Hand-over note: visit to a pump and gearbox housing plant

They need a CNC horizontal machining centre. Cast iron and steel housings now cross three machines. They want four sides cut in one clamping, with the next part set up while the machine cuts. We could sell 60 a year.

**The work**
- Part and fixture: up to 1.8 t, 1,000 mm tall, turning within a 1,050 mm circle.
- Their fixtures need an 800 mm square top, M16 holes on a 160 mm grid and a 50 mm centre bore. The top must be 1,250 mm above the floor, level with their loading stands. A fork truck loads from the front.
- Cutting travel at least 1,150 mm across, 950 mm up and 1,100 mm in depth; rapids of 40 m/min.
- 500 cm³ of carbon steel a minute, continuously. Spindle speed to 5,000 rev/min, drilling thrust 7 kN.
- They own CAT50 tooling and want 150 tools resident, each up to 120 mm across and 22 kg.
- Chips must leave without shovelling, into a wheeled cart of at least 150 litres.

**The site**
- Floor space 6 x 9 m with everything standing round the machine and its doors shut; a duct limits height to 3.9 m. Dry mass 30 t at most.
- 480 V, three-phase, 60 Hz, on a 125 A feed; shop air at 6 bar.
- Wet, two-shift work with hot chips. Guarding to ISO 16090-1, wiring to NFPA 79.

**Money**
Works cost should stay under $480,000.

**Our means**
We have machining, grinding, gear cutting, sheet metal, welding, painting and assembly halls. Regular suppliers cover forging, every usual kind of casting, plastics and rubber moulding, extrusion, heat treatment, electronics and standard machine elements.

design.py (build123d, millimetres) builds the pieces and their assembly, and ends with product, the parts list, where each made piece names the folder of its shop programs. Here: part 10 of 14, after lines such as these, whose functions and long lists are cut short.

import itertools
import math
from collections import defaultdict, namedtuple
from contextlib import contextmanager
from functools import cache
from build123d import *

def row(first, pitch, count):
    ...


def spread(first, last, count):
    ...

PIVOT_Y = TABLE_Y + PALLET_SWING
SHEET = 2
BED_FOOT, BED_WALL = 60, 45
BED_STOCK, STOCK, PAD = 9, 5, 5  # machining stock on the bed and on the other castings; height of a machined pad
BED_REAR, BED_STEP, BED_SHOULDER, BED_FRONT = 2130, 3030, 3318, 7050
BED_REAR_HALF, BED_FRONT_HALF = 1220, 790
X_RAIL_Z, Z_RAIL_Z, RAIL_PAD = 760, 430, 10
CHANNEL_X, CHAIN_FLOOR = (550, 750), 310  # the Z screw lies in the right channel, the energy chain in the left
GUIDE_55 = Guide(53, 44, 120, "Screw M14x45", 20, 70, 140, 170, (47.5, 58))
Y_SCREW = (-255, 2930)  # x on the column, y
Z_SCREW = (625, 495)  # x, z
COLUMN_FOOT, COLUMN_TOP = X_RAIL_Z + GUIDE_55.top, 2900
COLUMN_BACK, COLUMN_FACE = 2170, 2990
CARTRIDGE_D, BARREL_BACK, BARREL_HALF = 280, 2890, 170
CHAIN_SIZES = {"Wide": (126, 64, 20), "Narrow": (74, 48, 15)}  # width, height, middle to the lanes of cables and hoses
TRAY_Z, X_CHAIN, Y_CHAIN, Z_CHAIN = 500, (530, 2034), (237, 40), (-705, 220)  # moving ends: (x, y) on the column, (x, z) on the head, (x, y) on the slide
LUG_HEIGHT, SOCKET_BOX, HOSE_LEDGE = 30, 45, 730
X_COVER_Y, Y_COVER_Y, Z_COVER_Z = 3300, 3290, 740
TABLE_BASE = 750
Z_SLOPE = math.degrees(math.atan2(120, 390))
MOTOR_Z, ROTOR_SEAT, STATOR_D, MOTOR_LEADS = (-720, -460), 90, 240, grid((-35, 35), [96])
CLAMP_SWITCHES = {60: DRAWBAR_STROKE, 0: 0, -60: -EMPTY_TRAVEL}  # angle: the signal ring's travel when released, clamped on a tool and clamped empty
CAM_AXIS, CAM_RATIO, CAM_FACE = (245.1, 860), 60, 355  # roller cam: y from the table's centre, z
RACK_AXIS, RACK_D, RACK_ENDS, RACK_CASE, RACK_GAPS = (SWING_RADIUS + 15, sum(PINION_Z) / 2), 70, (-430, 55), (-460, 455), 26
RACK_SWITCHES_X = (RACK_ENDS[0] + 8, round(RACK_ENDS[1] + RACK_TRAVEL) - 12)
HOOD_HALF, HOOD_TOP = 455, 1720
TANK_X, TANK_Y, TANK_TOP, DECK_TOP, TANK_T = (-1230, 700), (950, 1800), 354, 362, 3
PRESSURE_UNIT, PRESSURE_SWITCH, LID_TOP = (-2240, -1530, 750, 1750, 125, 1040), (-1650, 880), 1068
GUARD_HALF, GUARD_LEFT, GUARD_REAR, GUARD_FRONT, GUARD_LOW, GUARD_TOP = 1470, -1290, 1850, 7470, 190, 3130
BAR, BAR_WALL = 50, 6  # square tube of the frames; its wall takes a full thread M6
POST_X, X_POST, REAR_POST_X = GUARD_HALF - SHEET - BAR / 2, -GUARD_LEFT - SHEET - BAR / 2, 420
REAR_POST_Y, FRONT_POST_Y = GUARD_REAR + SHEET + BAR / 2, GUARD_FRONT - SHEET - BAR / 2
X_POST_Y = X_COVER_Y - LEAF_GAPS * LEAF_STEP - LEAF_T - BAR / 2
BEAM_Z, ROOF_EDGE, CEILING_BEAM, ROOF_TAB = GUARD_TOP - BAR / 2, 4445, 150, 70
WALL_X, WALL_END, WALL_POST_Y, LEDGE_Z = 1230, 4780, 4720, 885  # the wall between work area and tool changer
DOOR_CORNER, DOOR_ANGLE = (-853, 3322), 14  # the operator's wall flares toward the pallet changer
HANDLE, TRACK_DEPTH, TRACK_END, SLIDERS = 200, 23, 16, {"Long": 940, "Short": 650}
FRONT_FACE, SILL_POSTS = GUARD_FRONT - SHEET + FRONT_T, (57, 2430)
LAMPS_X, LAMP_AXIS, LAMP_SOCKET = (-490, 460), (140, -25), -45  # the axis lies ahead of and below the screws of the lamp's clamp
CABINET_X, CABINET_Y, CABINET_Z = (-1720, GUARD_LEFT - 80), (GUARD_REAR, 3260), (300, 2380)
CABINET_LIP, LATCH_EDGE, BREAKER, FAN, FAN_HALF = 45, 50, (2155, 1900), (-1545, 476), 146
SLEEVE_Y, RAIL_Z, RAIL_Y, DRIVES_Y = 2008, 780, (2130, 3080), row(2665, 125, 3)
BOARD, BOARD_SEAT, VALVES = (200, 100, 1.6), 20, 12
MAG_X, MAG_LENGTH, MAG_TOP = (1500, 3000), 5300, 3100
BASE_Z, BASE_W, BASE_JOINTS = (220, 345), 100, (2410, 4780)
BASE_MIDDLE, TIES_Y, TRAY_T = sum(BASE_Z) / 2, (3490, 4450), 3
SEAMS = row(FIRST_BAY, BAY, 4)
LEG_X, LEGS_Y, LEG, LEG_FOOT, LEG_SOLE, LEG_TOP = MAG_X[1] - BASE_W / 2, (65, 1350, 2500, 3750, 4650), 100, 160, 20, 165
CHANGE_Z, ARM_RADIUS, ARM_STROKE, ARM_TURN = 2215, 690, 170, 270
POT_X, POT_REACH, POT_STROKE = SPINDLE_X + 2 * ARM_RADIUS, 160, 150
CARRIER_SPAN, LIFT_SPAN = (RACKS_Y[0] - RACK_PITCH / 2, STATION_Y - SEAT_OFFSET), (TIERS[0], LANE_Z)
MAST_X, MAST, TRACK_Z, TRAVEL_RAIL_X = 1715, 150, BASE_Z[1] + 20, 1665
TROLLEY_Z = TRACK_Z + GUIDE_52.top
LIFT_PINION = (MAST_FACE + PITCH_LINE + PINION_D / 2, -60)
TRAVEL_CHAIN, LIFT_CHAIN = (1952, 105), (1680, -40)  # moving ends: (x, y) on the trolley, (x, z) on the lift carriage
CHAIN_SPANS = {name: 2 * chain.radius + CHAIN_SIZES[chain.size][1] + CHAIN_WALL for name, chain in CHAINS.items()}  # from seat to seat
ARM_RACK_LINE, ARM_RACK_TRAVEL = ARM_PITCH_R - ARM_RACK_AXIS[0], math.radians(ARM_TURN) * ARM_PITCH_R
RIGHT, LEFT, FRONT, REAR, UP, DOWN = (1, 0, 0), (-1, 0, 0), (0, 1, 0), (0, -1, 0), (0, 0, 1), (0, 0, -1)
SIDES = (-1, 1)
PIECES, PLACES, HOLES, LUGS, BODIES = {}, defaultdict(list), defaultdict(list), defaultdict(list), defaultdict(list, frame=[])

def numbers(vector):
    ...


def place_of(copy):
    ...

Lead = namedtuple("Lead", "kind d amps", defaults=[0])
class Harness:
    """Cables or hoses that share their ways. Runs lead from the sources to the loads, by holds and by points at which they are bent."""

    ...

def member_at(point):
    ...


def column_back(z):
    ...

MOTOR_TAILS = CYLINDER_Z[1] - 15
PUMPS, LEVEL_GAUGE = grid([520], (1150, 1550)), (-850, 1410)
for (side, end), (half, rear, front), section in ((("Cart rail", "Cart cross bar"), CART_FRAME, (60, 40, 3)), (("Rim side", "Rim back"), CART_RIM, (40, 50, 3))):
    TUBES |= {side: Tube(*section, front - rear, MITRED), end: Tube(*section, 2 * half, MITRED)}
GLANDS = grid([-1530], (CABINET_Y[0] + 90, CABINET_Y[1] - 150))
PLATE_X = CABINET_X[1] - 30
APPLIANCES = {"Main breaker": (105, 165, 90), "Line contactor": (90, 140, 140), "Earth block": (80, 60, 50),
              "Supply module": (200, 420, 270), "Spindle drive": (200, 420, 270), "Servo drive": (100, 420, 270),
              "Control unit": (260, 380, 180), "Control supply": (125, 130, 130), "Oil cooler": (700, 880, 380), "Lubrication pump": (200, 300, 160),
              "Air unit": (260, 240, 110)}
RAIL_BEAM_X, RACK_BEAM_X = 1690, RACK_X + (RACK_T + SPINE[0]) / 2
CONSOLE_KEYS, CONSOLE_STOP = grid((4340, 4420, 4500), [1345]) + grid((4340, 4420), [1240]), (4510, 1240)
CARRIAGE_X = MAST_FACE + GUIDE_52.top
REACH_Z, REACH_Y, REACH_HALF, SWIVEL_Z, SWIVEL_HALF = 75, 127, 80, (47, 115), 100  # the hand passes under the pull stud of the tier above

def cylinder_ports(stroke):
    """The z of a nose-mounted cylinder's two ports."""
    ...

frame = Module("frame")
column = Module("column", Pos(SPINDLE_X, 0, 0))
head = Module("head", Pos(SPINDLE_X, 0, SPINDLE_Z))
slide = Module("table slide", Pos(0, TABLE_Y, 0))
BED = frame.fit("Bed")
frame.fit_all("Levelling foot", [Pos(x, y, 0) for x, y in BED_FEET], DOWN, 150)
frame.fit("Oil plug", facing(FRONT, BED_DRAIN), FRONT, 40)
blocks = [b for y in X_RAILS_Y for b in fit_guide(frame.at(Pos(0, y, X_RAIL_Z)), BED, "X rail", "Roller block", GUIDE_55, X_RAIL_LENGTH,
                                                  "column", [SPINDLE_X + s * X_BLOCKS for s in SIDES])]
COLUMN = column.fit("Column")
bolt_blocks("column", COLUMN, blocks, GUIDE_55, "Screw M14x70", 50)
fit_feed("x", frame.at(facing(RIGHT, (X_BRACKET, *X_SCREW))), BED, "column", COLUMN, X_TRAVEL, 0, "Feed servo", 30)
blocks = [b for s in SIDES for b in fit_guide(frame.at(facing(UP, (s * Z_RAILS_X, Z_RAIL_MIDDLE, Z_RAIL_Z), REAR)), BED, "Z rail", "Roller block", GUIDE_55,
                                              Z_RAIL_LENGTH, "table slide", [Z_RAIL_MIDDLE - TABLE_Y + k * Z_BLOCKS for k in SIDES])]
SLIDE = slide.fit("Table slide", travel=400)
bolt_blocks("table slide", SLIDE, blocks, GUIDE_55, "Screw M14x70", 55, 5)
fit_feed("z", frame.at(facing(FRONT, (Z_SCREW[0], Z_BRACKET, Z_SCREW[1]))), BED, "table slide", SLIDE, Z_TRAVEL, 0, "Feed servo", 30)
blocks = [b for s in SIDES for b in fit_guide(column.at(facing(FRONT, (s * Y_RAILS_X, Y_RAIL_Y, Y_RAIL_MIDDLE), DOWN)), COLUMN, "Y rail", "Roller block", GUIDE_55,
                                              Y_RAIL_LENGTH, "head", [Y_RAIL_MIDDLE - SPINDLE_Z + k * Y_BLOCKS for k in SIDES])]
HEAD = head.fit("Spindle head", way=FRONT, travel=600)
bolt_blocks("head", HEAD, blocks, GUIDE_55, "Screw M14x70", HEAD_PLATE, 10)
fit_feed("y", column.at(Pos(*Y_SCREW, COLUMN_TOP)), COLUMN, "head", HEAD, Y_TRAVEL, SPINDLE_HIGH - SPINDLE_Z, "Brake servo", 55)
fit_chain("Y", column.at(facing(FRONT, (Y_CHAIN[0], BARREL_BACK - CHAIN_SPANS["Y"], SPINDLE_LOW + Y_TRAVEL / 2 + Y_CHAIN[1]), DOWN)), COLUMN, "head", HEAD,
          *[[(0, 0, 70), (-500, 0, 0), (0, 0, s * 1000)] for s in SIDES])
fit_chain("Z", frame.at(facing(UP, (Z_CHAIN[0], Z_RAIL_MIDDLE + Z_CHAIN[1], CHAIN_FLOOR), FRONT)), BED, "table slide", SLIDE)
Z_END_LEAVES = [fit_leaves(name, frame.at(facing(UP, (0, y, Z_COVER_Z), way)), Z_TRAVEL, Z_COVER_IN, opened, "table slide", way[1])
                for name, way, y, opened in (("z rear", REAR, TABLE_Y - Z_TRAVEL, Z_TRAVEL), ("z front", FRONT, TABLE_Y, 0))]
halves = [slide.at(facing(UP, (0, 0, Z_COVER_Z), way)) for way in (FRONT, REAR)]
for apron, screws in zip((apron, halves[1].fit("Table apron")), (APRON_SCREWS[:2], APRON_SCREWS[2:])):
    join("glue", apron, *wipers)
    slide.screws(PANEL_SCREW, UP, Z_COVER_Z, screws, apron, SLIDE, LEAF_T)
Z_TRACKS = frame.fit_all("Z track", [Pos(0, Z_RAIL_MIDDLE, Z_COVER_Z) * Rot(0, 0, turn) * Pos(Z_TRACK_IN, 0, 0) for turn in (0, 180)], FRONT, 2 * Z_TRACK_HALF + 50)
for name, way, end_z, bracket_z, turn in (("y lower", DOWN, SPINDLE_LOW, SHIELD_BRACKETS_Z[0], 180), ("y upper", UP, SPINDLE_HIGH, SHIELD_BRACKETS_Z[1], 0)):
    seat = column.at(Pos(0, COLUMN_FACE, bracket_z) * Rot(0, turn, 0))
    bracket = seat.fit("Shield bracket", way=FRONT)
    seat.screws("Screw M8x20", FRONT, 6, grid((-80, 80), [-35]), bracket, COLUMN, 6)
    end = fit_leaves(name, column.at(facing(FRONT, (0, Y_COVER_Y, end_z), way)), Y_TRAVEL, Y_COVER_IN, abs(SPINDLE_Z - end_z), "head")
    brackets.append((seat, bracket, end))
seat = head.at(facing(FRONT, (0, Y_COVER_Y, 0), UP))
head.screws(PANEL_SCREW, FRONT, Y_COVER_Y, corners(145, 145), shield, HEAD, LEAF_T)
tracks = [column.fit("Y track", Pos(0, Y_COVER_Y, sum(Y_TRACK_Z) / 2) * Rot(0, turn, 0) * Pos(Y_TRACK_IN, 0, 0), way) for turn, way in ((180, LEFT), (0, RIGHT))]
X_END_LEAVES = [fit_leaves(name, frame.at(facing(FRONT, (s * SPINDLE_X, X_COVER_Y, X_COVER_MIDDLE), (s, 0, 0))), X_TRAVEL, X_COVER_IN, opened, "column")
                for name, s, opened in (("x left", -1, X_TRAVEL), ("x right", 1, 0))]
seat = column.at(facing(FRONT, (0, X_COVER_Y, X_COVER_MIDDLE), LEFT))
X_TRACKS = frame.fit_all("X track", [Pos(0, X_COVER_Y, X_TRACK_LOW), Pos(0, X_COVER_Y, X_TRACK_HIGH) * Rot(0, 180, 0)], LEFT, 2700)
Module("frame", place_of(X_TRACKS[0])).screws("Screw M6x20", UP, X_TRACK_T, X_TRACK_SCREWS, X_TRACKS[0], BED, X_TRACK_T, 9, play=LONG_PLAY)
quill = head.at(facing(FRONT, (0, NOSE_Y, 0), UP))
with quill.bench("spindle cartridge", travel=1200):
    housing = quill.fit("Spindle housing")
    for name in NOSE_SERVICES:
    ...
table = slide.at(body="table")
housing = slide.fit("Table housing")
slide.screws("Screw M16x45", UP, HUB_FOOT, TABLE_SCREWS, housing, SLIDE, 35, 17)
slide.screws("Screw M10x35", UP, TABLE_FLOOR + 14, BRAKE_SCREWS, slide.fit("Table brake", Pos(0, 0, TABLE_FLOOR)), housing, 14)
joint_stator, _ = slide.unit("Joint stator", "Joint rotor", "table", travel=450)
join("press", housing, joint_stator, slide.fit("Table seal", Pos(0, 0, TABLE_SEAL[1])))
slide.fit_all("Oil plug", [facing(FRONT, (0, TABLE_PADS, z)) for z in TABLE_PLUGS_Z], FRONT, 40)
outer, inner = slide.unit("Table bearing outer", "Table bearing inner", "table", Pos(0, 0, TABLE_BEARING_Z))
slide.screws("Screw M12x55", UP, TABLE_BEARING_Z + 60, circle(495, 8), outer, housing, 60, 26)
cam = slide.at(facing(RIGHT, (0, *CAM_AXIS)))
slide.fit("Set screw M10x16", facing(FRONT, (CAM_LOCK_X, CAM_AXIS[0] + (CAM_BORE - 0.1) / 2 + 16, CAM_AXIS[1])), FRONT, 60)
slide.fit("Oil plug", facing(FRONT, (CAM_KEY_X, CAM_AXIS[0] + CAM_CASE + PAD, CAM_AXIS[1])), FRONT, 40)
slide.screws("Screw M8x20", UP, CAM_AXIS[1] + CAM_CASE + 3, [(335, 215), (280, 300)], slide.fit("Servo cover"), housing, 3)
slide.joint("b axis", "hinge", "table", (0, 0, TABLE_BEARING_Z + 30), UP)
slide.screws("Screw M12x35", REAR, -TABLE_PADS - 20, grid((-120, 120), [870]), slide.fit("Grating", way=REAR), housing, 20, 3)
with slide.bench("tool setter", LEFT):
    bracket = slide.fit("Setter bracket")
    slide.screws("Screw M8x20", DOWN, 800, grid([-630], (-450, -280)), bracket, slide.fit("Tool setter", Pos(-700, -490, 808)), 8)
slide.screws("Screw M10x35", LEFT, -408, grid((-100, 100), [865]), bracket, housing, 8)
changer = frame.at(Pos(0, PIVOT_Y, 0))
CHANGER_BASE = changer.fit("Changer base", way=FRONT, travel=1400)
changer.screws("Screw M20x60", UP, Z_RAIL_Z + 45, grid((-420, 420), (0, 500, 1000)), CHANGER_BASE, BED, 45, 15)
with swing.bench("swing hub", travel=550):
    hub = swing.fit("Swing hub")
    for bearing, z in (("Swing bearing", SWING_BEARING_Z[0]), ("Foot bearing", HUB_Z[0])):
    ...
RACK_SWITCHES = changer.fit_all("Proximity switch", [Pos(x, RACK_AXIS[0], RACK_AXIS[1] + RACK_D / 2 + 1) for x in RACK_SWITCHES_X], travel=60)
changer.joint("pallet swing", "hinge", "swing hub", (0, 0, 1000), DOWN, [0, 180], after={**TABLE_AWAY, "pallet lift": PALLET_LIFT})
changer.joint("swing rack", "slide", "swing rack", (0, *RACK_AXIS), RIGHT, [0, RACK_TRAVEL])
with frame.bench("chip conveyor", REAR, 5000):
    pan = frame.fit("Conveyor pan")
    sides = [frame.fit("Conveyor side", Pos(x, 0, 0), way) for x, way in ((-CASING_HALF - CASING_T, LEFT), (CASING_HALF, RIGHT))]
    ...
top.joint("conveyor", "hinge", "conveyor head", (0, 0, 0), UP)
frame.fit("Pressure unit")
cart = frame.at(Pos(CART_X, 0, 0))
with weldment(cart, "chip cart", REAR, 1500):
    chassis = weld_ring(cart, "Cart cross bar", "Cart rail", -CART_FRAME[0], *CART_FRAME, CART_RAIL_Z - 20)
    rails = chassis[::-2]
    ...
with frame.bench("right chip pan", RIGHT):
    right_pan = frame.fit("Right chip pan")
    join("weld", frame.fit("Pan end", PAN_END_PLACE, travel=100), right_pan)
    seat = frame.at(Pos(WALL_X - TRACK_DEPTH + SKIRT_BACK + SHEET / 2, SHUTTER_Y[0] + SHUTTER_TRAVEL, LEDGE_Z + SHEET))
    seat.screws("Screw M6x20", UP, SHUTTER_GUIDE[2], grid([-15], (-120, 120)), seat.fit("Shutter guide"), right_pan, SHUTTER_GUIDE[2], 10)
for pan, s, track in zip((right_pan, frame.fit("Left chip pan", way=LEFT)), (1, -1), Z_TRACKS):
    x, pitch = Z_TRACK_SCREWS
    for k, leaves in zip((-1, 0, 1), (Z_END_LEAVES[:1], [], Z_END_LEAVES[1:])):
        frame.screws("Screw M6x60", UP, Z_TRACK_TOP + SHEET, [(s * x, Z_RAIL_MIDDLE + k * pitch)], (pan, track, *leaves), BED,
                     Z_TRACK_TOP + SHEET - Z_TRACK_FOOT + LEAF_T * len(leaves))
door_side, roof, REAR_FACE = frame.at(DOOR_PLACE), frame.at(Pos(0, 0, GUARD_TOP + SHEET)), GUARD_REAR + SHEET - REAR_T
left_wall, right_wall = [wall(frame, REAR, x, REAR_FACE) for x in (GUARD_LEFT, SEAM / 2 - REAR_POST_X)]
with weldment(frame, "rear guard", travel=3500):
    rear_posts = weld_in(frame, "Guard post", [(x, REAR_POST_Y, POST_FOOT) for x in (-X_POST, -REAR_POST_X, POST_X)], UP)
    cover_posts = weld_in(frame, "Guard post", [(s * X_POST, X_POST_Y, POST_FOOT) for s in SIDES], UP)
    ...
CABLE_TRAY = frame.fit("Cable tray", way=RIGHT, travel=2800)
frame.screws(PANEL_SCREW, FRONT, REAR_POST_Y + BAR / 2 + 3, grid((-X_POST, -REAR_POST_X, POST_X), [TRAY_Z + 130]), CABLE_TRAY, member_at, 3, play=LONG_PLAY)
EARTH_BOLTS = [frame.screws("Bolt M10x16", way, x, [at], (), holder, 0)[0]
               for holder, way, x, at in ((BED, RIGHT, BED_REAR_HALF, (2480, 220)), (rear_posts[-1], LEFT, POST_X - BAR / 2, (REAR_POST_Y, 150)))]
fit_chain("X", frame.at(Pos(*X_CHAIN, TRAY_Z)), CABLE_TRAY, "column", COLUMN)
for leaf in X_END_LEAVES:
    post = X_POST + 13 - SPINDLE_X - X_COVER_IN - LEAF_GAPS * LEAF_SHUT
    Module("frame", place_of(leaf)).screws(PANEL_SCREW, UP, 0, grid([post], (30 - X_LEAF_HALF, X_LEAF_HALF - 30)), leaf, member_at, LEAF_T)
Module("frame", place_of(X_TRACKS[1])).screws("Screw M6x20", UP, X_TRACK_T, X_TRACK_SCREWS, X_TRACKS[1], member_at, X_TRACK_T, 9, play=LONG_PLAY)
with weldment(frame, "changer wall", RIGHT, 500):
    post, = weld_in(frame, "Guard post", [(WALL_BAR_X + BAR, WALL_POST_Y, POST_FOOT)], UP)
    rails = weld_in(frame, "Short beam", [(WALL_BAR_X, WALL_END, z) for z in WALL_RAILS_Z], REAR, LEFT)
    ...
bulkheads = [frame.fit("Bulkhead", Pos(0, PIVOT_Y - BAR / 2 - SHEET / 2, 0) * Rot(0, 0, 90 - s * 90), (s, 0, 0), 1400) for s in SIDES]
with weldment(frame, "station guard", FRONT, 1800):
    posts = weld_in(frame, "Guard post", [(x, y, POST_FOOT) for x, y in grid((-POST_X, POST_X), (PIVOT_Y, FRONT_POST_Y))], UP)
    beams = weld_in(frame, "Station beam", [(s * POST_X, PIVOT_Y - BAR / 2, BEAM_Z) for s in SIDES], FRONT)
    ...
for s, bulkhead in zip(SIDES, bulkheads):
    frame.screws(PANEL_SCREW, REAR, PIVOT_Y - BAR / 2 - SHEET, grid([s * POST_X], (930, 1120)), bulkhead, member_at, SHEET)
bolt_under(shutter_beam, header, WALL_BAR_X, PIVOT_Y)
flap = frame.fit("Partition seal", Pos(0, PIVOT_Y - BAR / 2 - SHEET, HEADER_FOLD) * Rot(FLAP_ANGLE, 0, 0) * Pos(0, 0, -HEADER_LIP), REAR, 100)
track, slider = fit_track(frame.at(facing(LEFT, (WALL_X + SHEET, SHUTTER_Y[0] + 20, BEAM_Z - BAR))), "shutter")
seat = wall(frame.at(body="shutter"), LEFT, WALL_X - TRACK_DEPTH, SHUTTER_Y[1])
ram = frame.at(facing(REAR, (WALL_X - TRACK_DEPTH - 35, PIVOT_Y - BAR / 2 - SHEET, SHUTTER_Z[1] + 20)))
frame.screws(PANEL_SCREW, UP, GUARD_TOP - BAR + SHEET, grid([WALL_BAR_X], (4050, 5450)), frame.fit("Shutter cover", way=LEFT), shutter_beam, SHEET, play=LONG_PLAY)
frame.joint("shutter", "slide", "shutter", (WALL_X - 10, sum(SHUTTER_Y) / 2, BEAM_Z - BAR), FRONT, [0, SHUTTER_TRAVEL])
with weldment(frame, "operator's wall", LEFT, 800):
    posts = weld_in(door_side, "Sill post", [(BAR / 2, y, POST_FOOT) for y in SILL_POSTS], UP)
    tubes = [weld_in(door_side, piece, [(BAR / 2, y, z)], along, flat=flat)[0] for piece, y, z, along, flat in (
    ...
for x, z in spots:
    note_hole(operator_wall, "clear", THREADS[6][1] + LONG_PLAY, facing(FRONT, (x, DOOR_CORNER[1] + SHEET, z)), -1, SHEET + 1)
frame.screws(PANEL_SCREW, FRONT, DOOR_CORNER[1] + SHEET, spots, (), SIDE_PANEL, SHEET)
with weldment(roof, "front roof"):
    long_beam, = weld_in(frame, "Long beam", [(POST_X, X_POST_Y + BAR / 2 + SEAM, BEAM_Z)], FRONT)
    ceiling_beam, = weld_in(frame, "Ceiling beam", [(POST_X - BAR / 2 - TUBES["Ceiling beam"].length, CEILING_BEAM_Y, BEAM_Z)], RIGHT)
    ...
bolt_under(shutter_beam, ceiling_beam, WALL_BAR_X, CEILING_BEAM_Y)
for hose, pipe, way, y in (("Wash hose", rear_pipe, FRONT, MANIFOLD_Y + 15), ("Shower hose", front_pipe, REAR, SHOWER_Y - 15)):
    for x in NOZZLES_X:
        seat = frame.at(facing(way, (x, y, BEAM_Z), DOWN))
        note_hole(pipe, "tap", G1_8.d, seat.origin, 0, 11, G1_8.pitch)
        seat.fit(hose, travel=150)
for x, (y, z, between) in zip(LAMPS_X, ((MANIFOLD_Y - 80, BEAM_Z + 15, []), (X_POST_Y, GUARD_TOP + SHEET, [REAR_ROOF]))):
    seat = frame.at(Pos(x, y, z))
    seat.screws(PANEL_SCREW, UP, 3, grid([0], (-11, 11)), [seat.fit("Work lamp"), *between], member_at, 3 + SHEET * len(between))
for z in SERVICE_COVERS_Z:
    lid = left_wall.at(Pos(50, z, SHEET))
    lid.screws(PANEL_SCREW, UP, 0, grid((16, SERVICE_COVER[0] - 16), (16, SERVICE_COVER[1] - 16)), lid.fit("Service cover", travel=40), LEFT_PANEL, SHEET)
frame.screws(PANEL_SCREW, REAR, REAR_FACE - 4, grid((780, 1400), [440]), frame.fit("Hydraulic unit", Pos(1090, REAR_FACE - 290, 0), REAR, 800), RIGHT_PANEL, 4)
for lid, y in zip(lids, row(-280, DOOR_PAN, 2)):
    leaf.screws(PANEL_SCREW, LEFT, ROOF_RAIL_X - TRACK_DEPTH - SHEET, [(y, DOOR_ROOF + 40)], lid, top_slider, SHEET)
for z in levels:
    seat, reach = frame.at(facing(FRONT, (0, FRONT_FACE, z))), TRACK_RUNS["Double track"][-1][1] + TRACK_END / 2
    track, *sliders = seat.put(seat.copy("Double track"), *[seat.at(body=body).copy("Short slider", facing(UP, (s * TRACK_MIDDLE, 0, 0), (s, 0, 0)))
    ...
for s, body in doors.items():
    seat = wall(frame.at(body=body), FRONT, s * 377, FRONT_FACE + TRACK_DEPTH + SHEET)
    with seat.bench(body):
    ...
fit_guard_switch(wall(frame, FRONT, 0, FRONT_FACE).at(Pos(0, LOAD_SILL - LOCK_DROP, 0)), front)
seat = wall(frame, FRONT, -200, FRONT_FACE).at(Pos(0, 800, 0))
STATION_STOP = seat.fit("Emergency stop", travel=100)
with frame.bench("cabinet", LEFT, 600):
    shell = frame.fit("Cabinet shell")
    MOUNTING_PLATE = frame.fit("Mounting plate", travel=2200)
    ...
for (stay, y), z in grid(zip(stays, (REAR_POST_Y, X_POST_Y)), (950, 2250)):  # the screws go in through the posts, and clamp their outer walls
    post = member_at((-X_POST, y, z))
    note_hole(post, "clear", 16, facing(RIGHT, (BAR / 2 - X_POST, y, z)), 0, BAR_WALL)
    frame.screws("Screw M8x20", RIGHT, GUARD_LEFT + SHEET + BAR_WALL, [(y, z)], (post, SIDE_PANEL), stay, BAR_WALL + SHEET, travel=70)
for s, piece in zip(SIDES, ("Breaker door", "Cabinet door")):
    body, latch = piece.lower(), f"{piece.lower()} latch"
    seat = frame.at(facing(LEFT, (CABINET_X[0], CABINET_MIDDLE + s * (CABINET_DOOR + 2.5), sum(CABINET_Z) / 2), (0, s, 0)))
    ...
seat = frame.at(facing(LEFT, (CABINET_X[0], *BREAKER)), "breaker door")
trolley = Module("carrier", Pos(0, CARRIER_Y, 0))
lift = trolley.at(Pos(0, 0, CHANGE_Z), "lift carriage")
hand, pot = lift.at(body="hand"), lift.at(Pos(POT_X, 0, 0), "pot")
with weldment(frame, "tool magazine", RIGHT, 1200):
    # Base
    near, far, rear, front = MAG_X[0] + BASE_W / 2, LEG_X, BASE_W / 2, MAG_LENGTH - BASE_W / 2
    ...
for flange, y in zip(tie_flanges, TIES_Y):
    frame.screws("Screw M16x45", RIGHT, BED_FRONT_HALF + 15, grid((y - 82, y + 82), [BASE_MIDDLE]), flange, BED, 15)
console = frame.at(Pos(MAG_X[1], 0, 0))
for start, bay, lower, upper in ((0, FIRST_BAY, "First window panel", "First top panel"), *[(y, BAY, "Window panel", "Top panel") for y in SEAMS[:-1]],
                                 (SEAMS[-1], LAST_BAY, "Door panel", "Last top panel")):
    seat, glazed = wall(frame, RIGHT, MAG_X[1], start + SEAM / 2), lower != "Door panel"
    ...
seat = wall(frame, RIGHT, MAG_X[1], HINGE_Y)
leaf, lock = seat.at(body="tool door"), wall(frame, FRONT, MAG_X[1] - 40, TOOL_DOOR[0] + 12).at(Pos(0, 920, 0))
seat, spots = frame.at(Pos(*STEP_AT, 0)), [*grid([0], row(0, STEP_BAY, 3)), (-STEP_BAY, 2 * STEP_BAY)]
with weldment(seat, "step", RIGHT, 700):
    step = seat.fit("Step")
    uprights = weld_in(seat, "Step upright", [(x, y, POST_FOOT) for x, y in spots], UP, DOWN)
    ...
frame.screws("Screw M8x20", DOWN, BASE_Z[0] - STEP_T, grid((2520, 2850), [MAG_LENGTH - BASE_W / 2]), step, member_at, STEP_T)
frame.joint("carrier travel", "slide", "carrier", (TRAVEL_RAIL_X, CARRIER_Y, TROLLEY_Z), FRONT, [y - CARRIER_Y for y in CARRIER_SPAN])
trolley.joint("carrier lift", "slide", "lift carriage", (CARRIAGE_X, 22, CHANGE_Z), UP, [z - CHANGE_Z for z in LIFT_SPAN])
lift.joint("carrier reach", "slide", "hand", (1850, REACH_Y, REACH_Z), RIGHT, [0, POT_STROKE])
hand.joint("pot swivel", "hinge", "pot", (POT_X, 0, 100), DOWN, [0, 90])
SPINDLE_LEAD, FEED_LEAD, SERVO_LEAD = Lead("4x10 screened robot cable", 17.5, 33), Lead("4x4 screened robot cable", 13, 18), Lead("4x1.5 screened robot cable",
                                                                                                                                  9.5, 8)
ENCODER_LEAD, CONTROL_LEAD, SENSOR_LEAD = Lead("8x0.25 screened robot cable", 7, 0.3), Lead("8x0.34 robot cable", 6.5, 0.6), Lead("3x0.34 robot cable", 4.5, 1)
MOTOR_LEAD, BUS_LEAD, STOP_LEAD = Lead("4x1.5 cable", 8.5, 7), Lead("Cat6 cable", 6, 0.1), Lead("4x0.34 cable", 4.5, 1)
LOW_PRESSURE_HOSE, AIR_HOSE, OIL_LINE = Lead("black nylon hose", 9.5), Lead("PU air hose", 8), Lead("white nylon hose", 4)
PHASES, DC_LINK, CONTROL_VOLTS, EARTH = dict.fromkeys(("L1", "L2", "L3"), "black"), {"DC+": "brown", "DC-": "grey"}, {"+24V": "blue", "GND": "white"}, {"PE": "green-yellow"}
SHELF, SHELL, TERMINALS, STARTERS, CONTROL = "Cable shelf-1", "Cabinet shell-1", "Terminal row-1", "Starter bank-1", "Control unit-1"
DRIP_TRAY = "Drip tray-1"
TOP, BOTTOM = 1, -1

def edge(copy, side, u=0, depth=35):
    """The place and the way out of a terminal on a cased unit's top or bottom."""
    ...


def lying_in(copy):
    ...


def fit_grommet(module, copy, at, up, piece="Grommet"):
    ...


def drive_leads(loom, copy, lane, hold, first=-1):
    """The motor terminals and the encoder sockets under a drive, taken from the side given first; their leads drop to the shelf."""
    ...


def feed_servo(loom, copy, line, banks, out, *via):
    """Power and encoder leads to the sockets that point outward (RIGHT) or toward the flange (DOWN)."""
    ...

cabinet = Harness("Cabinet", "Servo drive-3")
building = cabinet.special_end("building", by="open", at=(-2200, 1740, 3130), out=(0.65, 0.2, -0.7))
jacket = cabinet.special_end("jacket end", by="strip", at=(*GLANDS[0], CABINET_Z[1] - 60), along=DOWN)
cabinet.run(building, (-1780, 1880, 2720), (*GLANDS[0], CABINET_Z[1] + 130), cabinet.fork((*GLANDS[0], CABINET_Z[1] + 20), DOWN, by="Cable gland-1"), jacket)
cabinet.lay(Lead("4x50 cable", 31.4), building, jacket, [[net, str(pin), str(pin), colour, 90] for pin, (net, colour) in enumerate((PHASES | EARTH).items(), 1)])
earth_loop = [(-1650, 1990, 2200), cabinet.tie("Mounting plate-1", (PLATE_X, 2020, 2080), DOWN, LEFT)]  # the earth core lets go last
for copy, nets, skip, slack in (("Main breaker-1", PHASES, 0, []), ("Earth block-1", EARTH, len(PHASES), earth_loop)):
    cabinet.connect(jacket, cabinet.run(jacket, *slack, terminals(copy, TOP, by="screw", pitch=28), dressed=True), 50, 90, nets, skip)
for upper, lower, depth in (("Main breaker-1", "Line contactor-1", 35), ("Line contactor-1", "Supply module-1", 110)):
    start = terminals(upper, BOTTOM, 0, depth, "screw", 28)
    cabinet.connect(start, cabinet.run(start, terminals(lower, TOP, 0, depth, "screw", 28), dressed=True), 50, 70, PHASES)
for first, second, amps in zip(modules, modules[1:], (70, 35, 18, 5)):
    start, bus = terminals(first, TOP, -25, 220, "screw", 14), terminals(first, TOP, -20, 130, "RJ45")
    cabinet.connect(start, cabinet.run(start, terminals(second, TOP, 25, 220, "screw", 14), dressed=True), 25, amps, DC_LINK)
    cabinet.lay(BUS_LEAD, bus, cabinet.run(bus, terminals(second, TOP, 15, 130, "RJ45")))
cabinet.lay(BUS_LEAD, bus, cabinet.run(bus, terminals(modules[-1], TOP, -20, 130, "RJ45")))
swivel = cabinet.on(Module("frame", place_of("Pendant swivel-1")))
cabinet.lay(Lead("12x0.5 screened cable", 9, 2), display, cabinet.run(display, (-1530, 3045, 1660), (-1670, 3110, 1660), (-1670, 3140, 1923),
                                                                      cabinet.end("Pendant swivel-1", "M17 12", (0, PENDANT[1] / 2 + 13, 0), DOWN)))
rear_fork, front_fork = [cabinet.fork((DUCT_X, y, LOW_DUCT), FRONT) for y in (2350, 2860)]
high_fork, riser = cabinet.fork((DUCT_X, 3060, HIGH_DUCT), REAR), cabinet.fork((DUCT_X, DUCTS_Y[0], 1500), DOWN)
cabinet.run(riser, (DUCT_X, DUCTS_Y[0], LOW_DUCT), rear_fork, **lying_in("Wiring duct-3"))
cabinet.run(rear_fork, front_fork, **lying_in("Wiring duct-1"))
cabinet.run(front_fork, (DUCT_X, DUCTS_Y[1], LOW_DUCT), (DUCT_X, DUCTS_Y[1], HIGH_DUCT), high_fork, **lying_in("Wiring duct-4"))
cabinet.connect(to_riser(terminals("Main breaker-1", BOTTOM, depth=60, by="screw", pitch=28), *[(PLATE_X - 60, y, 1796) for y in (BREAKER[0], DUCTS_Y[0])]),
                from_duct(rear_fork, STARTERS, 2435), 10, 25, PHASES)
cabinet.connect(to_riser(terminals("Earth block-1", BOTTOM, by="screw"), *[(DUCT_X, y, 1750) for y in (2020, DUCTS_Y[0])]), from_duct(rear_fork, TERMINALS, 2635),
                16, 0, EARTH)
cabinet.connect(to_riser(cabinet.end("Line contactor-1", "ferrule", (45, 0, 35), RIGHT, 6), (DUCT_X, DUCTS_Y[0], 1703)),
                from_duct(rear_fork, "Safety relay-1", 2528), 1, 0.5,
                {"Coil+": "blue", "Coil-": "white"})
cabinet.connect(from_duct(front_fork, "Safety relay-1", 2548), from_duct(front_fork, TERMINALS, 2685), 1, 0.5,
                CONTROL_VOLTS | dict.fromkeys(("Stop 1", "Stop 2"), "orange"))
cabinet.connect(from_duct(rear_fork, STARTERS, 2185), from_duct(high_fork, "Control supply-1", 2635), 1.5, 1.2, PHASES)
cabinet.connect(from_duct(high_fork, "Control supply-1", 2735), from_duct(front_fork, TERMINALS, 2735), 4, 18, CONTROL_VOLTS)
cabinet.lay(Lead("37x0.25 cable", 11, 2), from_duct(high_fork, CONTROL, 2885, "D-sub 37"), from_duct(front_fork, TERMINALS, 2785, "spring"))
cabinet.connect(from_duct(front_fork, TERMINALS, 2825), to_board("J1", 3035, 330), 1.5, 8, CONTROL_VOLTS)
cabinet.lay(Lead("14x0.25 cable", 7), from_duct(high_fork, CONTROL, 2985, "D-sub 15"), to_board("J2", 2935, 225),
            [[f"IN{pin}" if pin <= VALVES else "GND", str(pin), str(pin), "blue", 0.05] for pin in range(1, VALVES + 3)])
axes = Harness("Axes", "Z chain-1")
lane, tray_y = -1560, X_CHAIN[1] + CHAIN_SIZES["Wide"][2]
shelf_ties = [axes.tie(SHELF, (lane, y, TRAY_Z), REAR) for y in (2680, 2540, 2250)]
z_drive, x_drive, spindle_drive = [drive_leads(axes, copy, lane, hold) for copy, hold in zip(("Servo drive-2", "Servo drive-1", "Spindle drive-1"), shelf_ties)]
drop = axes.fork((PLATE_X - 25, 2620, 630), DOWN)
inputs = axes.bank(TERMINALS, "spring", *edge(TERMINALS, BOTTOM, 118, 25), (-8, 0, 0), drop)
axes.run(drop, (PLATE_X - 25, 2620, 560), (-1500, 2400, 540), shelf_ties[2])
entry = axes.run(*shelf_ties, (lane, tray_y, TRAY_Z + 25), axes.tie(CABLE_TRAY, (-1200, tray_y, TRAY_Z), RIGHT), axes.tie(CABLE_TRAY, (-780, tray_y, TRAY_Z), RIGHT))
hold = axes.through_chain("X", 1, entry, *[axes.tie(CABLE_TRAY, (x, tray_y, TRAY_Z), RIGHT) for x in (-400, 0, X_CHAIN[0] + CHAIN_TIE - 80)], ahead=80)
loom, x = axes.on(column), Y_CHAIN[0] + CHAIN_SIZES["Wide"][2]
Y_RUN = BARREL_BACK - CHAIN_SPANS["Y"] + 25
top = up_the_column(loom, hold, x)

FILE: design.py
hold = loom.run(top, *[loom.lug(COLUMN, (x, column_back(z), z), UP, REAR, 45) for z in (2450, 2700)], (x, column_back(2700) - 55, 2945), (Y_SCREW[0], 2480, 2935),
                loom.lug(COLUMN, (Y_SCREW[0], 2660, COLUMN_TOP - PAD), FRONT))
feed_servo(loom, "Brake servo-1", FEED_LEAD, x_drive, DOWN, hold, (Y_SCREW[0], Y_SCREW[1] - 117, 2935))
hold = loom.through_chain("Y", -1, top, (x, COLUMN_BACK - 50, 2300), (x, Y_RUN, 2300))
loom = axes.on(head)
hold = loom.run(hold, (x, BARREL_BACK - 23, 250), (x + 30, 3045, 298), (100, 3045, 298), loom.lug(HEAD, (100, 2960, BARREL_HALF), REAR, height=110))
for k, (z, across_x) in enumerate(MOTOR_LEADS, 1):
    loom.feed(SPINDLE_LEAD, spindle_drive[0], hold, (100, 2620, 290), (across_x + 25, 2620, z),
              loom.end("Spindle stator-1", "screw", (z, across_x, MOTOR_TAILS), DOWN), winding=f"Spindle {k}")
loom.feed(ENCODER_LEAD, spindle_drive[1], hold, loom.end("Encoder head-1", "lead", (0, 0, 55), UP))
for copy in [f"Proximity switch-{k}" for k in range(1, len(CLAMP_SWITCHES) + 1)]:
    loom.feed(SENSOR_LEAD, inputs, hold, (place_of(copy) * Pos(0, 0, 120)).position, loom.end(copy, "M8 3", (0, 0, 40), UP))

# Through the bed to the table, the Z servo and the pallet changer
lane, floor = -590, CHAIN_FLOOR + 18
channel = axes.run(entry, (lane - 10, tray_y, TRAY_Z + 32), (lane - 10, BED_STEP + 40, floor + 12), axes.lug(BED, (lane, 3600, CHAIN_FLOOR), FRONT))
hold = axes.through_chain("Z", -1, channel, (-640, 4000, floor + 65), (Z_CHAIN[0] + 30, 4330, floor + 25))
loom, deck = axes.on(slide), Z_RAIL_Z + GUIDE_55.top + 55
side = loom.run(hold, (Z_CHAIN[0] + 15, 22, 595), loom.lug(SLIDE, (-525, 22, deck), RIGHT))
middle_fork = loom.run(side, loom.fork((-200, 22, 580), RIGHT))
for s, apron in zip(SIDES, ("Table apron-1", "Table apron-2")):
    up = (-s * math.sin(math.radians(Z_SLOPE)), 0, math.cos(math.radians(Z_SLOPE)))
    fit_grommet(slide, apron, (s * 495, 0, Z_COVER_Z - 60), up)
loom.hole("Setter bracket-1", (-490, 0, 808), UP, 22)
loom.feed(SENSOR_LEAD, inputs, side, (-470, 15, 625), (-495, 0, 680), (-490, 0, 850), loom.end("Tool setter-1", "M12 4", (70, 250, 42), FRONT))
loom.feed(ENCODER_LEAD, inputs, middle_fork, (0, 0, 570), loom.end("Joint stator-1", "lead", (0, 0, TABLE_BASE - 130), DOWN))
hold = loom.run(middle_fork, (500, 22, 580), loom.fork((492, 0, 730), UP))
feed_servo(loom, "Table servo-1", SERVO_LEAD, z_drive, RIGHT, hold, (492, 0, CAM_AXIS[1]))
loom = axes.on(changer)
BED_LUGS, CHANGER_DECK = spread(4300, PIVOT_Y - 120, 3), Z_RAIL_Z + 45
front = axes.run(channel, *[axes.lug(BED, (lane, y, CHAIN_FLOOR), FRONT) for y in BED_LUGS])
hold = loom.run(front, (lane, 112, floor + 25), (lane, 112, 545), loom.lug(CHANGER_BASE, (-430, 112, CHANGER_DECK), RIGHT, height=60))
beyond = loom.run(hold, loom.lug(CHANGER_BASE, (370, 112, CHANGER_DECK), RIGHT, height=60))
feed_servo(loom, "Feed servo-2", FEED_LEAD, z_drive, DOWN, beyond, (460, -50, 612), (Z_SCREW[0], -50, 612))
for k, (start, x) in enumerate(((hold, -370), (beyond, 430)), 1):
    loom.feed(SENSOR_LEAD, inputs, start, (x, 112, 545), (x, 70, 720), loom.clip(CHANGER_BASE, (x, RACK_AXIS[0] - 58, RACK_AXIS[1]), UP, REAR),
              (RACK_SWITCHES_X[k - 1], 74, 938),
              (RACK_SWITCHES_X[k - 1], RACK_AXIS[0], 938), loom.end(RACK_SWITCHES[k - 1], "lead", (0, 0, 40), UP))
axes.hole("Front panel-1", (0, FRONT_FACE, 740), FRONT, 20)
hold = axes.run(front, *[axes.lug(BED, (lane, y, CHAIN_FLOOR), FRONT) for y in (6200, 6650)], (lane, BED_FRONT - 120, Z_RAIL_Z + 5),
                axes.clip(BED, (lane, BED_FRONT - BED_WALL / 2, Z_RAIL_Z - RAIL_PAD), FRONT), (lane, GUARD_FRONT - 10, Z_RAIL_Z),
                axes.clip("Front panel-1", (-400, GUARD_FRONT - SHEET, Z_RAIL_Z), RIGHT, REAR), (0, GUARD_FRONT - 10, Z_RAIL_Z),
                axes.clip("Front panel-1", (0, GUARD_FRONT - SHEET, 580), UP, REAR))
axes.feed(CONTROL_LEAD, inputs, hold, (0, GUARD_FRONT - 30, 720), (0, FRONT_FACE + 15, 750), axes.end("Guard switch-2", "M12 8", (0, -110, 15), REAR))

axes.feed(STOP_LEAD, inputs, hold, axes.end(STATION_STOP, "screw", (0, -11.2, -30), REAR))

# Along the tray's rear lane to the X servo and the magazine
magazine = Harness("Magazine", "X chain-1")
lane, tray_y, right_x, under = -1640, 1942, BED_REAR_HALF + LUG_HEIGHT + 20, BASE_Z[0] - 30
shelf_ties = [magazine.tie(SHELF, (lane, y, TRAY_Z), REAR) for y in (2800, 2440, 2150)]
carrier_drive, x_drive = [drive_leads(magazine, copy, lane, hold, 1) for copy, hold in zip(("Servo drive-3", "Servo drive-1"), shelf_ties)]
drop = magazine.fork((PLATE_X - 25, 2690, 650), DOWN)
signals = magazine.bank(TERMINALS, "spring", *edge(TERMINALS, BOTTOM, 40, 25), (-8, 0, 0), drop)
magazine.run(drop, (PLATE_X - 25, 2720, 590), (lane, 2720, 590), shelf_ties[1])
tray_ties = [magazine.tie(CABLE_TRAY, (x, tray_y, TRAY_Z), RIGHT) for x in (-1100, -680, 580, 1000)]  # within an arm's length of the tray's ends
fit_grommet(frame, CABLE_TRAY, (right_x, tray_y, TRAY_Z), UP)
magazine.run(*shelf_ties, (lane, tray_y, TRAY_Z + 18), *tray_ties[:2])
magazine.run(*tray_ties[1:3], **lying_in(CABLE_TRAY))
below = magazine.run(*tray_ties[2:], (right_x - 130, tray_y, TRAY_Z + 90), (right_x, tray_y, TRAY_Z + 90), magazine.fork((right_x, tray_y, 420), DOWN))
hold = magazine.run(below, (right_x, tray_y, 300), magazine.lug(BED, (BED_REAR_HALF, 2300, 300), FRONT, RIGHT))
for bolt, start, out in zip(EARTH_BOLTS, (hold, below), (LEFT, REAR)):  # the bed and the guard's frame each have their own earth
    magazine.connect(next(signals), magazine.run(start, magazine.end(bolt, "ring M10", (0, 0, 0), out)), 10, 0, EARTH)
feed_servo(magazine, "Feed servo-1", FEED_LEAD, x_drive, RIGHT, hold)
fit_grommet(frame, RIGHT_PANEL, (260, REAR_FACE, 1680), REAR)
drop = magazine.fork((260, REAR_FACE, 1680), FRONT)
air = magazine.bank("Air unit-1", "fitting", *edge("Air unit-1", BOTTOM, 94, 70), (12, 0, 0), drop)
magazine.run(drop, (260, 1900, 1680), *[magazine.tie(RIGHT_PANEL, (260, GUARD_REAR + SHEET, z), DOWN, FRONT) for z in (1300, 850)], (260, 1860, 560),
             (260, tray_y, 560), tray_ties[2])
fit_grommet(frame, CABLE_TRAY, (260, REAR_POST_Y + BAR / 2 + 3, 560), FRONT)
x = TRAVEL_CHAIN[0] + CHAIN_SIZES["Narrow"][2]
CROSSING = sum(CARRIER_SPAN) / 2 + 415
base = magazine.run(hold, magazine.lug(BED, (BED_REAR_HALF, 2800, 300), FRONT, RIGHT), (right_x, CROSSING, 270), (1400, CROSSING, under),
                    *[magazine.tie(copy, (x, CROSSING, BASE_Z[0]), RIGHT, DOWN) for copy,
                      x in (("Base inner side-1", MAG_X[0] + BASE_W / 2), ("Base runner-1", RAIL_BEAM_X))])
fit_grommet(frame, DRIP_TRAY, (x, CROSSING - 30, BASE_Z[1] + TRAY_T), UP)
hold = magazine.through_chain("Travel", 1, base, (x, CROSSING - 20, under), (x, CROSSING - 30, 420))

# Over the trolley, up the mast's back and through the lift's chain
loom, x, mast_back = magazine.on(trolley), LIFT_CHAIN[0] + CHAIN_SIZES["Narrow"][2], MAST_X - MAST / 2
behind = loom.run(hold, (TRAVEL_CHAIN[0] + 15, 292, 560), (1725, 292, TROLLEY_Z + 45), loom.tie("Trolley-1", (1665, 250, TROLLEY_Z + 25), (-0.8, -0.6, 0)))
feed_servo(loom, "Carrier servo-1", SERVO_LEAD, carrier_drive, RIGHT, behind, (1575, 185, 490))
hold = loom.run(behind, (mast_back - 12, 130, 500), (mast_back - 12, 0, 540), *[loom.tie("Mast-1", (mast_back, 0, z), UP, LEFT) for z in spread(650, 1850, 4)])
hold = loom.through_chain("Lift", 1, hold, (mast_back - 15, -20, 1950), (mast_back - 15, -100, 1960), (x, -100, 1950))
loom, y = magazine.on(lift), -MAST / 2 - CHAIN_SPANS["Lift"] + 16
hold = loom.run(hold, (x, y, 125), loom.tie("Lift chain arm-1", (LIFT_PINION[0] - 71, -185, 95), FRONT, LEFT))
feed_servo(loom, "Carrier servo-2", SERVO_LEAD, carrier_drive, DOWN, hold, (LIFT_PINION[0] - 82, -115, 95), (LIFT_PINION[0], -115, 22))
web = loom.run(hold, (LIFT_PINION[0] - 82, -125, 95), (1884, -130, 95), loom.tie("Lift carriage-1", (CARRIAGE_X + 20, -60, 95), FRONT, RIGHT))
for line, source, by, x in ((CONTROL_LEAD, signals, "lead", 1875), (AIR_HOSE, air, "fitting", 1895)):
    loom.feed(line, source, web, (1880, 30, 95), (x, 60, 190), (x, REACH_Y, 190), loom.end("Reach cylinder-1", by, (x, REACH_Y, REACH_Z + REACH_HALF), UP))
hand_tie = magazine.on(hand).tie("Hand bracket-1", (1950, 20, 75), REAR, LEFT)
loom.run(web, 465, hand_tie, cover="spiral")
for line, source, by, z in ((CONTROL_LEAD, signals, "lead", 65), (AIR_HOSE, air, "fitting", 85)):
    loom.feed(line, source, hand_tie, *[(x, -SWIVEL_HALF - 50, z) for x in (1942, POT_X)], loom.end("Swivel actuator-1", by, (0, -SWIVEL_HALF, z), REAR))
for place in (*magazine.holds.values(), *magazine.ends.values()):  # the carrier is wired while it stands open
    if any(place.get("tie", place.get("on")) in BODIES[part.body] for part in (trolley, lift, hand)):
        place["after"] = "@hand"
magazine.holds[hand_tie]["after"] = "Swivel actuator-1"

# Under the base to the console and the tool door's lock
wall_x, y = MAG_X[1] - SHEET, 4470
fit_grommet(frame, DRIP_TRAY, (2830, 3880, BASE_Z[1] + TRAY_T), UP)
hold = magazine.run(base, *[magazine.tie(member_at((*at, BASE_MIDDLE)), (*at, BASE_Z[0]), along, DOWN) for at, along in (
    ((RACK_BEAM_X, CROSSING), RIGHT), ((RACK_BEAM_X, 3330), FRONT), ((RACK_BEAM_X, 3650), FRONT), ((2520, LEGS_Y[3]), RIGHT), ((2780, LEGS_Y[3]), RIGHT))])
hold = magazine.run(hold, (2830, 3880, under + 10), (2830, 3880, 450), magazine.clip("Window panel-3", (wall_x, 4050, 520), FRONT, LEFT),
                    (wall_x - 75, SEAMS[-1], 520), magazine.clip("Door panel-1", (wall_x, y, 670), UP, LEFT))
magazine.feed(CONTROL_LEAD, signals, hold, (2900, y, 740), (2900, 4802, 700), magazine.end("Guard switch-3", "M12 8", (0, -110, 15), REAR))
hold = magazine.run(hold, magazine.clip("Door panel-1", (wall_x, y, 1050), UP, LEFT), (wall_x - 60, y, 1292), magazine.fork((wall_x, y, 1292), RIGHT))
magazine.feed(CONTROL_LEAD, signals, hold, magazine.end("Console display-1", "spring", (15, -100, -18), REAR))
magazine.feed(STOP_LEAD, signals, hold, magazine.end("Emergency stop-2", "screw", (0, 11.2, -30), FRONT))
keys = Harness("Console keys", "Emergency stop-2")
for k, (y, z) in enumerate(CONSOLE_KEYS, 1):
    start = keys.end("Console display-1", "spring", (y - 4420 + (1345 - z) / 10, -100, -25), REAR, 4)
    keys.connect(start, keys.run(start, keys.end(f"Push button-{k}", "screw", (11.2, 0, -25), RIGHT, 6)), 0.5, 0.01, {"+24V": "blue", f"Key {k}": "white"})

# Over the roof to the lamps, the tool changer and the shutter; under the cabinet to the operator door's lock
guard, roof_z, (x, gland_y), y = Harness("Guard", "@rear guard"), GUARD_TOP + SHEET, GLANDS[1], CABINET_Y[1] - 90
drop = guard.fork((PLATE_X - 25, 2765, 680), DOWN)
signals = guard.bank(TERMINALS, "spring", *edge(TERMINALS, BOTTOM, -40, 25), (-8, 0, 0), drop)
inside_fork = guard.run(drop, (PLATE_X - 25, 2765, 630), (x, 2850, 630), guard.fork((x, 3020, 630), FRONT))
guard.feed(CONTROL_LEAD, signals, inside_fork, (x, gland_y, 630), (x, gland_y, 240), (-1400, DOOR_CORNER[1] + 4, 240),
           guard.clip(SIDE_PANEL, (-1150, DOOR_CORNER[1], 240), RIGHT, FRONT), (-1000, DOOR_CORNER[1] + 4, 240),
           *[guard.clip(SIDE_PANEL, (-1000, DOOR_CORNER[1], z), UP, FRONT) for z in (400, 800)], guard.end("Guard switch-1", "M12 8", (0, -110, 15), REAR))
guard.feed(Lead("3x0.75 cable", 6, 3), signals, inside_fork, (FAN[0] - 40, CABINET_Y[1] - 120, 670), (FAN[0] - 40, CABINET_Y[1] - 40, 670),
           guard.end("Filter fan-1", "spring", (-40, -FAN_HALF, -40), REAR))
hold = guard.run(inside_fork, (x, CABINET_Y[1] - 11, 740), *[guard.clip(SHELL, (x, CABINET_Y[1] - SHEET, z), UP, REAR) for z in (900, 1330, 1760)])
guard.feed(Lead("3x0.75 cable", 6, 3), signals, hold, guard.end("Filter fan-2", "spring", (-40, FAN_HALF, -40), FRONT))
hold = guard.run(hold, (x, gland_y, 2000), (x, gland_y, 2520),
                 guard.clip(SIDE_PANEL, (GUARD_LEFT, y, 2800), UP, LEFT), (GUARD_LEFT - 25, y, roof_z + 25), guard.tie(REAR_ROOF, (-1100, y, roof_z), RIGHT))
on_arm = guard.strap(lamp_arm, (LAMPS_X[0] - 15, 3340, BEAM_Z), FRONT, LEFT)
for k, (x, ties, side, last) in enumerate(zip(LAMPS_X, ([110], [560, 110]), (-20, LAMP_SOCKET), ([on_arm], [])), 1):
    hold = guard.run(hold, *[guard.tie(REAR_ROOF, (x - ahead, y, roof_z), RIGHT) for ahead in ties])
    guard.feed(SENSOR_LEAD, signals, hold, (x + side, y, roof_z + 6), (x + side, 3268, roof_z + 8), *last,
               guard.end(f"Work lamp-{k}", "M12 4", (LAMP_SOCKET, LAMP_AXIS[0] - 22, LAMP_AXIS[1]), REAR))
hold = guard.run(hold, *[guard.tie(REAR_ROOF, (x, y, roof_z), RIGHT) for x in (820, 1280)])
guard.hole(REAR_ROOF, (1370, y, roof_z), UP, 26)
guard.feed(CONTROL_LEAD, signals, hold, (1370, y, roof_z + 30), (1370, y, 3050),
           *[guard.clip(cover_posts[1], (X_POST + BAR / 2, X_POST_Y, z), DOWN, RIGHT) for z in (2880, 2520)], (1460, 3040, CHANGE_Z + 120), (1460, 3040, CHANGE_Z),
           guard.end("Arm cylinder-1", "M12 8", (0, -26, 65), REAR))
guard.feed(CONTROL_LEAD, signals, hold, (1370, y, roof_z + 30), (1370, y, 2990), (1350, 3350, 2990), (1395, 3500, 2990),
           guard.end("Turn cylinder-1", "M12 8", (0, 0, cylinder_ports(ARM_RACK_TRAVEL)[1] + 15), UP))
hold = guard.run(hold, (1420, y - 25, roof_z + 6), *[guard.tie("Front roof-1", (1395, y, roof_z), FRONT) for y in (3700, 4200, 4700)])
guard.hole("Front roof-1", (WALL_X - TRACK_DEPTH - 35, 4900, roof_z), UP, 20)
guard.feed(CONTROL_LEAD, signals, hold, (1395, 4900, roof_z + 6), (WALL_X - TRACK_DEPTH - 35, 4900, roof_z + 40),
           guard.end("Shutter cylinder-1", "M12 8", (0, 27, 923), FRONT))

# From the starters and the valve board, through the cabinet's floor and along the rear wall to the supply units
units, (x, y), level = Harness("Supply units", "@cabinet"), GLANDS[0], 500
back_clips = [units.clip(SHELL, (CABINET_X[1] - SHEET, y, 420), REAR, LEFT) for y in (2700, 2130)]
drops = [units.fork((PLATE_X - 35, y, 540), DOWN) for y in (2810, 2330)]
signals = units.bank(TERMINALS, "spring", *edge(TERMINALS, BOTTOM, -86, 25), (-8, 0, 0), drops[0])
starters = units.bank(STARTERS, "screw", *edge(STARTERS, BOTTOM, 112.5), (-45, 0, 0), drops[1])
board = units.special_end("board J3", board="Valve board-1", ref="J3")
units.run(board, 610, (PLATE_X - 100, 2955, RAIL_Z - 40), (PLATE_X - 80, 2955, 420), back_clips[0])
for drop, hold in zip(drops, back_clips):
    units.run(drop, hold)
outside = units.run(*back_clips, (x, y, 420), units.fork((x, y, 260), DOWN))
units.feed(Lead("4x6 cable", 14, 9), starters, outside, (x, y, 170), (-1450, 1760, 170), (-1450, 1760, 1200), (-1430, 1420, 880),
           units.end("Pressure unit-1", "lead", (PRESSURE_UNIT[1], 1280, 990), RIGHT))
units.feed(Lead("12x0.75 cable", 12, 1), signals, outside, (x, y, 170), (-1600, 1800, 170), (-1600, 1800, 1230), (-1760, 1300, 1090), (-1800, 1180, 1360),
           (-1850, 1060, 1360),
           units.end("Pressure unit-1", "M23 12", (-1850, 1060, LID_TOP), UP))
wall_ties = [units.tie(copy, (x, REAR_FACE, level), RIGHT, REAR) for copy,
             x in ((LEFT_PANEL, -1100), (LEFT_PANEL, -650), (RIGHT_PANEL, -200), (RIGHT_PANEL, 300), (RIGHT_PANEL, 750), (RIGHT_PANEL, 1150))]
units.run(outside, (x, y, 170), (-1330, 1825, 170), (-1280, 1825, level), *wall_ties)
units.feed(SENSOR_LEAD, signals, wall_ties[0], (-950, 1780, 600), (*LEVEL_GAUGE, 600), units.end("Level gauge-1", "M12 4", (0, 0, 140), UP))
units.feed(MOTOR_LEAD, starters, wall_ties[1], (-490, 1830, level), units.end("Drum filter-1", "screw", (0, 400, level + 5 - DECK_TOP), FRONT))
incline, lid = Vector(0, -0.5, 0.866), Vector(-280, 1643, 400)

hold = units.run(wall_ties[1], (-280, 1830, level), (-280, 1600, level),
                 *[units.clip("Conveyor lid-1", numbers(lid + incline * s), numbers(incline), (0, 0.866, 0.5)) for s in (300, 700, 1100)])
units.feed(MOTOR_LEAD, starters, hold, (-400, 1040, 1480), units.end("Conveyor gear motor-1", "lead", (270, 0, 66), RIGHT))
units.feed(CONTROL_LEAD, signals, hold, (-250, 985, HOOD_TOP + 20), units.clip("Hood-1", (-250, 750, HOOD_TOP), REAR),
           units.end("Conveyor switch box-1", "screw", (0, 45, 30), FRONT))
hold = units.run(wall_ties[2], (-30, 1835, level), *[units.tie(RIGHT_PANEL, (-30, REAR_FACE, z), UP, REAR) for z in (750, 1250, 1750)])
units.feed(CONTROL_LEAD, signals, hold, units.end("Air unit-1", "screw", (-APPLIANCES["Air unit"][0] / 2, -20, 30), LEFT))
units.feed(CONTROL_LEAD, signals, hold, units.tie(RIGHT_PANEL, (-30, REAR_FACE, 2100), UP, REAR), (-30, 1830, 2190), (-130, REAR_FACE - 70, 2190),
           units.end("Lubrication pump-1", "M12 8", *edge("Lubrication pump-1", TOP, 59, 70)))
for k, (x, y) in enumerate(PUMPS, 1):
    units.feed(MOTOR_LEAD, starters, wall_ties[3], (390, 1830, level), (390, y + 100, 582), units.end(f"Coolant pump-{k}", "screw", (-45, 100, 220), LEFT))
units.feed(MOTOR_LEAD, starters, wall_ties[4], (950, 1835, level), units.end("Hydraulic unit-1", "screw", (-140, 110, level), FRONT))
units.feed(MOTOR_LEAD, starters, wall_ties[5], (1260, 1840, level), units.tie(RIGHT_PANEL, (1260, REAR_FACE, 900), UP, REAR),
           units.end("Oil cooler-1", "screw", *edge("Oil cooler-1", BOTTOM, 319, 60)))
units.lay(Lead("14x1 cable", 12), board, units.run(wall_ties[5], (1450, 1835, level), (1450, 1454, level),
                                                   units.end("Hydraulic unit-1", "screw", (270, -105, level), RIGHT)),
          [[f"OUT{pin}" if pin <= VALVES else "GND", str(pin), str(pin), "black", 0.6 if pin <= VALVES else 3.6] for pin in range(1, VALVES + 3)])

# Hoses: from the supply units through the rear wall onto the tray's ledge
hoses, (x, level), rail_y = Harness("Hoses", "Z chain-1"), (1140, HOSE_LEDGE + 35), REAR_POST_Y + BAR + 9
fit_grommet(frame, RIGHT_PANEL, (x, REAR_FACE, level), REAR, "Large grommet")
entry, gather = hoses.fork((x, 1780, level), FRONT), hoses.tie(RIGHT_PANEL, (100, REAR_FACE, 1300), DOWN, REAR)
valves = hoses.gathered("Hydraulic unit-1", UP, 125, 34, VALVES // 2,
                        {(75, y, 620): hoses.fork((x + 85, 1615, level + rise), (-0.6, 0.8, 0)) for y, rise in ((-80, -8), (-130, 55))}, entry)
cooler = hoses.bank("Oil cooler-1", "fitting", *edge("Oil cooler-1", BOTTOM, 180, 230), (40, 0, 0), (x, 1620, level), entry)
air = hoses.bank("Air unit-1", "fitting", *edge("Air unit-1", BOTTOM, -80, 70), (14, 0, 0), gather)
oil = hoses.gathered("Lubrication pump-1", REAR, 25, 10, 5,
                     {edge("Lubrication pump-1", BOTTOM, u, 70)[0]: hoses.fork((u - 165, REAR_FACE - 65, 1620), DOWN) for u in row(-90, 50, 4)}, gather)
flood, wash = [hoses.bank(f"Coolant pump-{k}", "fitting", (55, 0, 28), RIGHT, (0, 0, 26), (720, y, 410), (720, 1480, 900), (x, 1480, 900), (x, 1600, level),
                          entry) for k, (_, y) in enumerate(PUMPS, 1)]
hoses.run(gather, (100, 1830, 1050), *[hoses.tie(RIGHT_PANEL, (u, REAR_FACE, 1050), RIGHT, REAR) for u in (500, 900)], (x, 1660, 1050), (x, 1660, level), entry)
rail = hoses.run(entry, (x, rail_y, level), *[hoses.tie(CABLE_TRAY, (u, rail_y, HOSE_LEDGE + 3), LEFT) for u in (900, 500, 250)])

# To the spindle
tray_y = X_CHAIN[1] - CHAIN_SIZES["Wide"][2]
fit_grommet(frame, LEFT_PANEL, (-1150, REAR_FACE, 880), REAR)
tray_ties = [hoses.tie(CABLE_TRAY, (u, tray_y, TRAY_Z), RIGHT) for u in (-950, -500, -100, 280)]
pressure = hoses.bank("Pressure unit-1", "fitting", (-1700, 1220, LID_TOP), UP, (0, 0, 0), (-1700, 1220, 1150), (-1480, 1230, 1150), (-1380, 1420, 600),
                      (-1150, 1720, 880),
                      (-1150, tray_y, 880), (-1150, tray_y, TRAY_Z + 8), tray_ties[0])
hoses.run(*tray_ties)
hold = hoses.through_chain("X", -1, rail, (140, rail_y, level), (110, tray_y + 15, level), (120, tray_y, TRAY_Z + 24), tray_ties[-1])
loom, x = hoses.on(column), Y_CHAIN[0] - CHAIN_SIZES["Wide"][2]
oil_z, behind_y = COLUMN_FOOT + 24, COLUMN_BACK - LUG_HEIGHT - 5
drop = loom.run(hold, (400, tray_y, 960), (400, behind_y, 975), loom.lug(COLUMN, (400, COLUMN_BACK, 920), DOWN, REAR))
middle_lug = loom.run(drop, (400, behind_y, oil_z), loom.lug(COLUMN, (180, COLUMN_BACK, oil_z), LEFT, REAR))
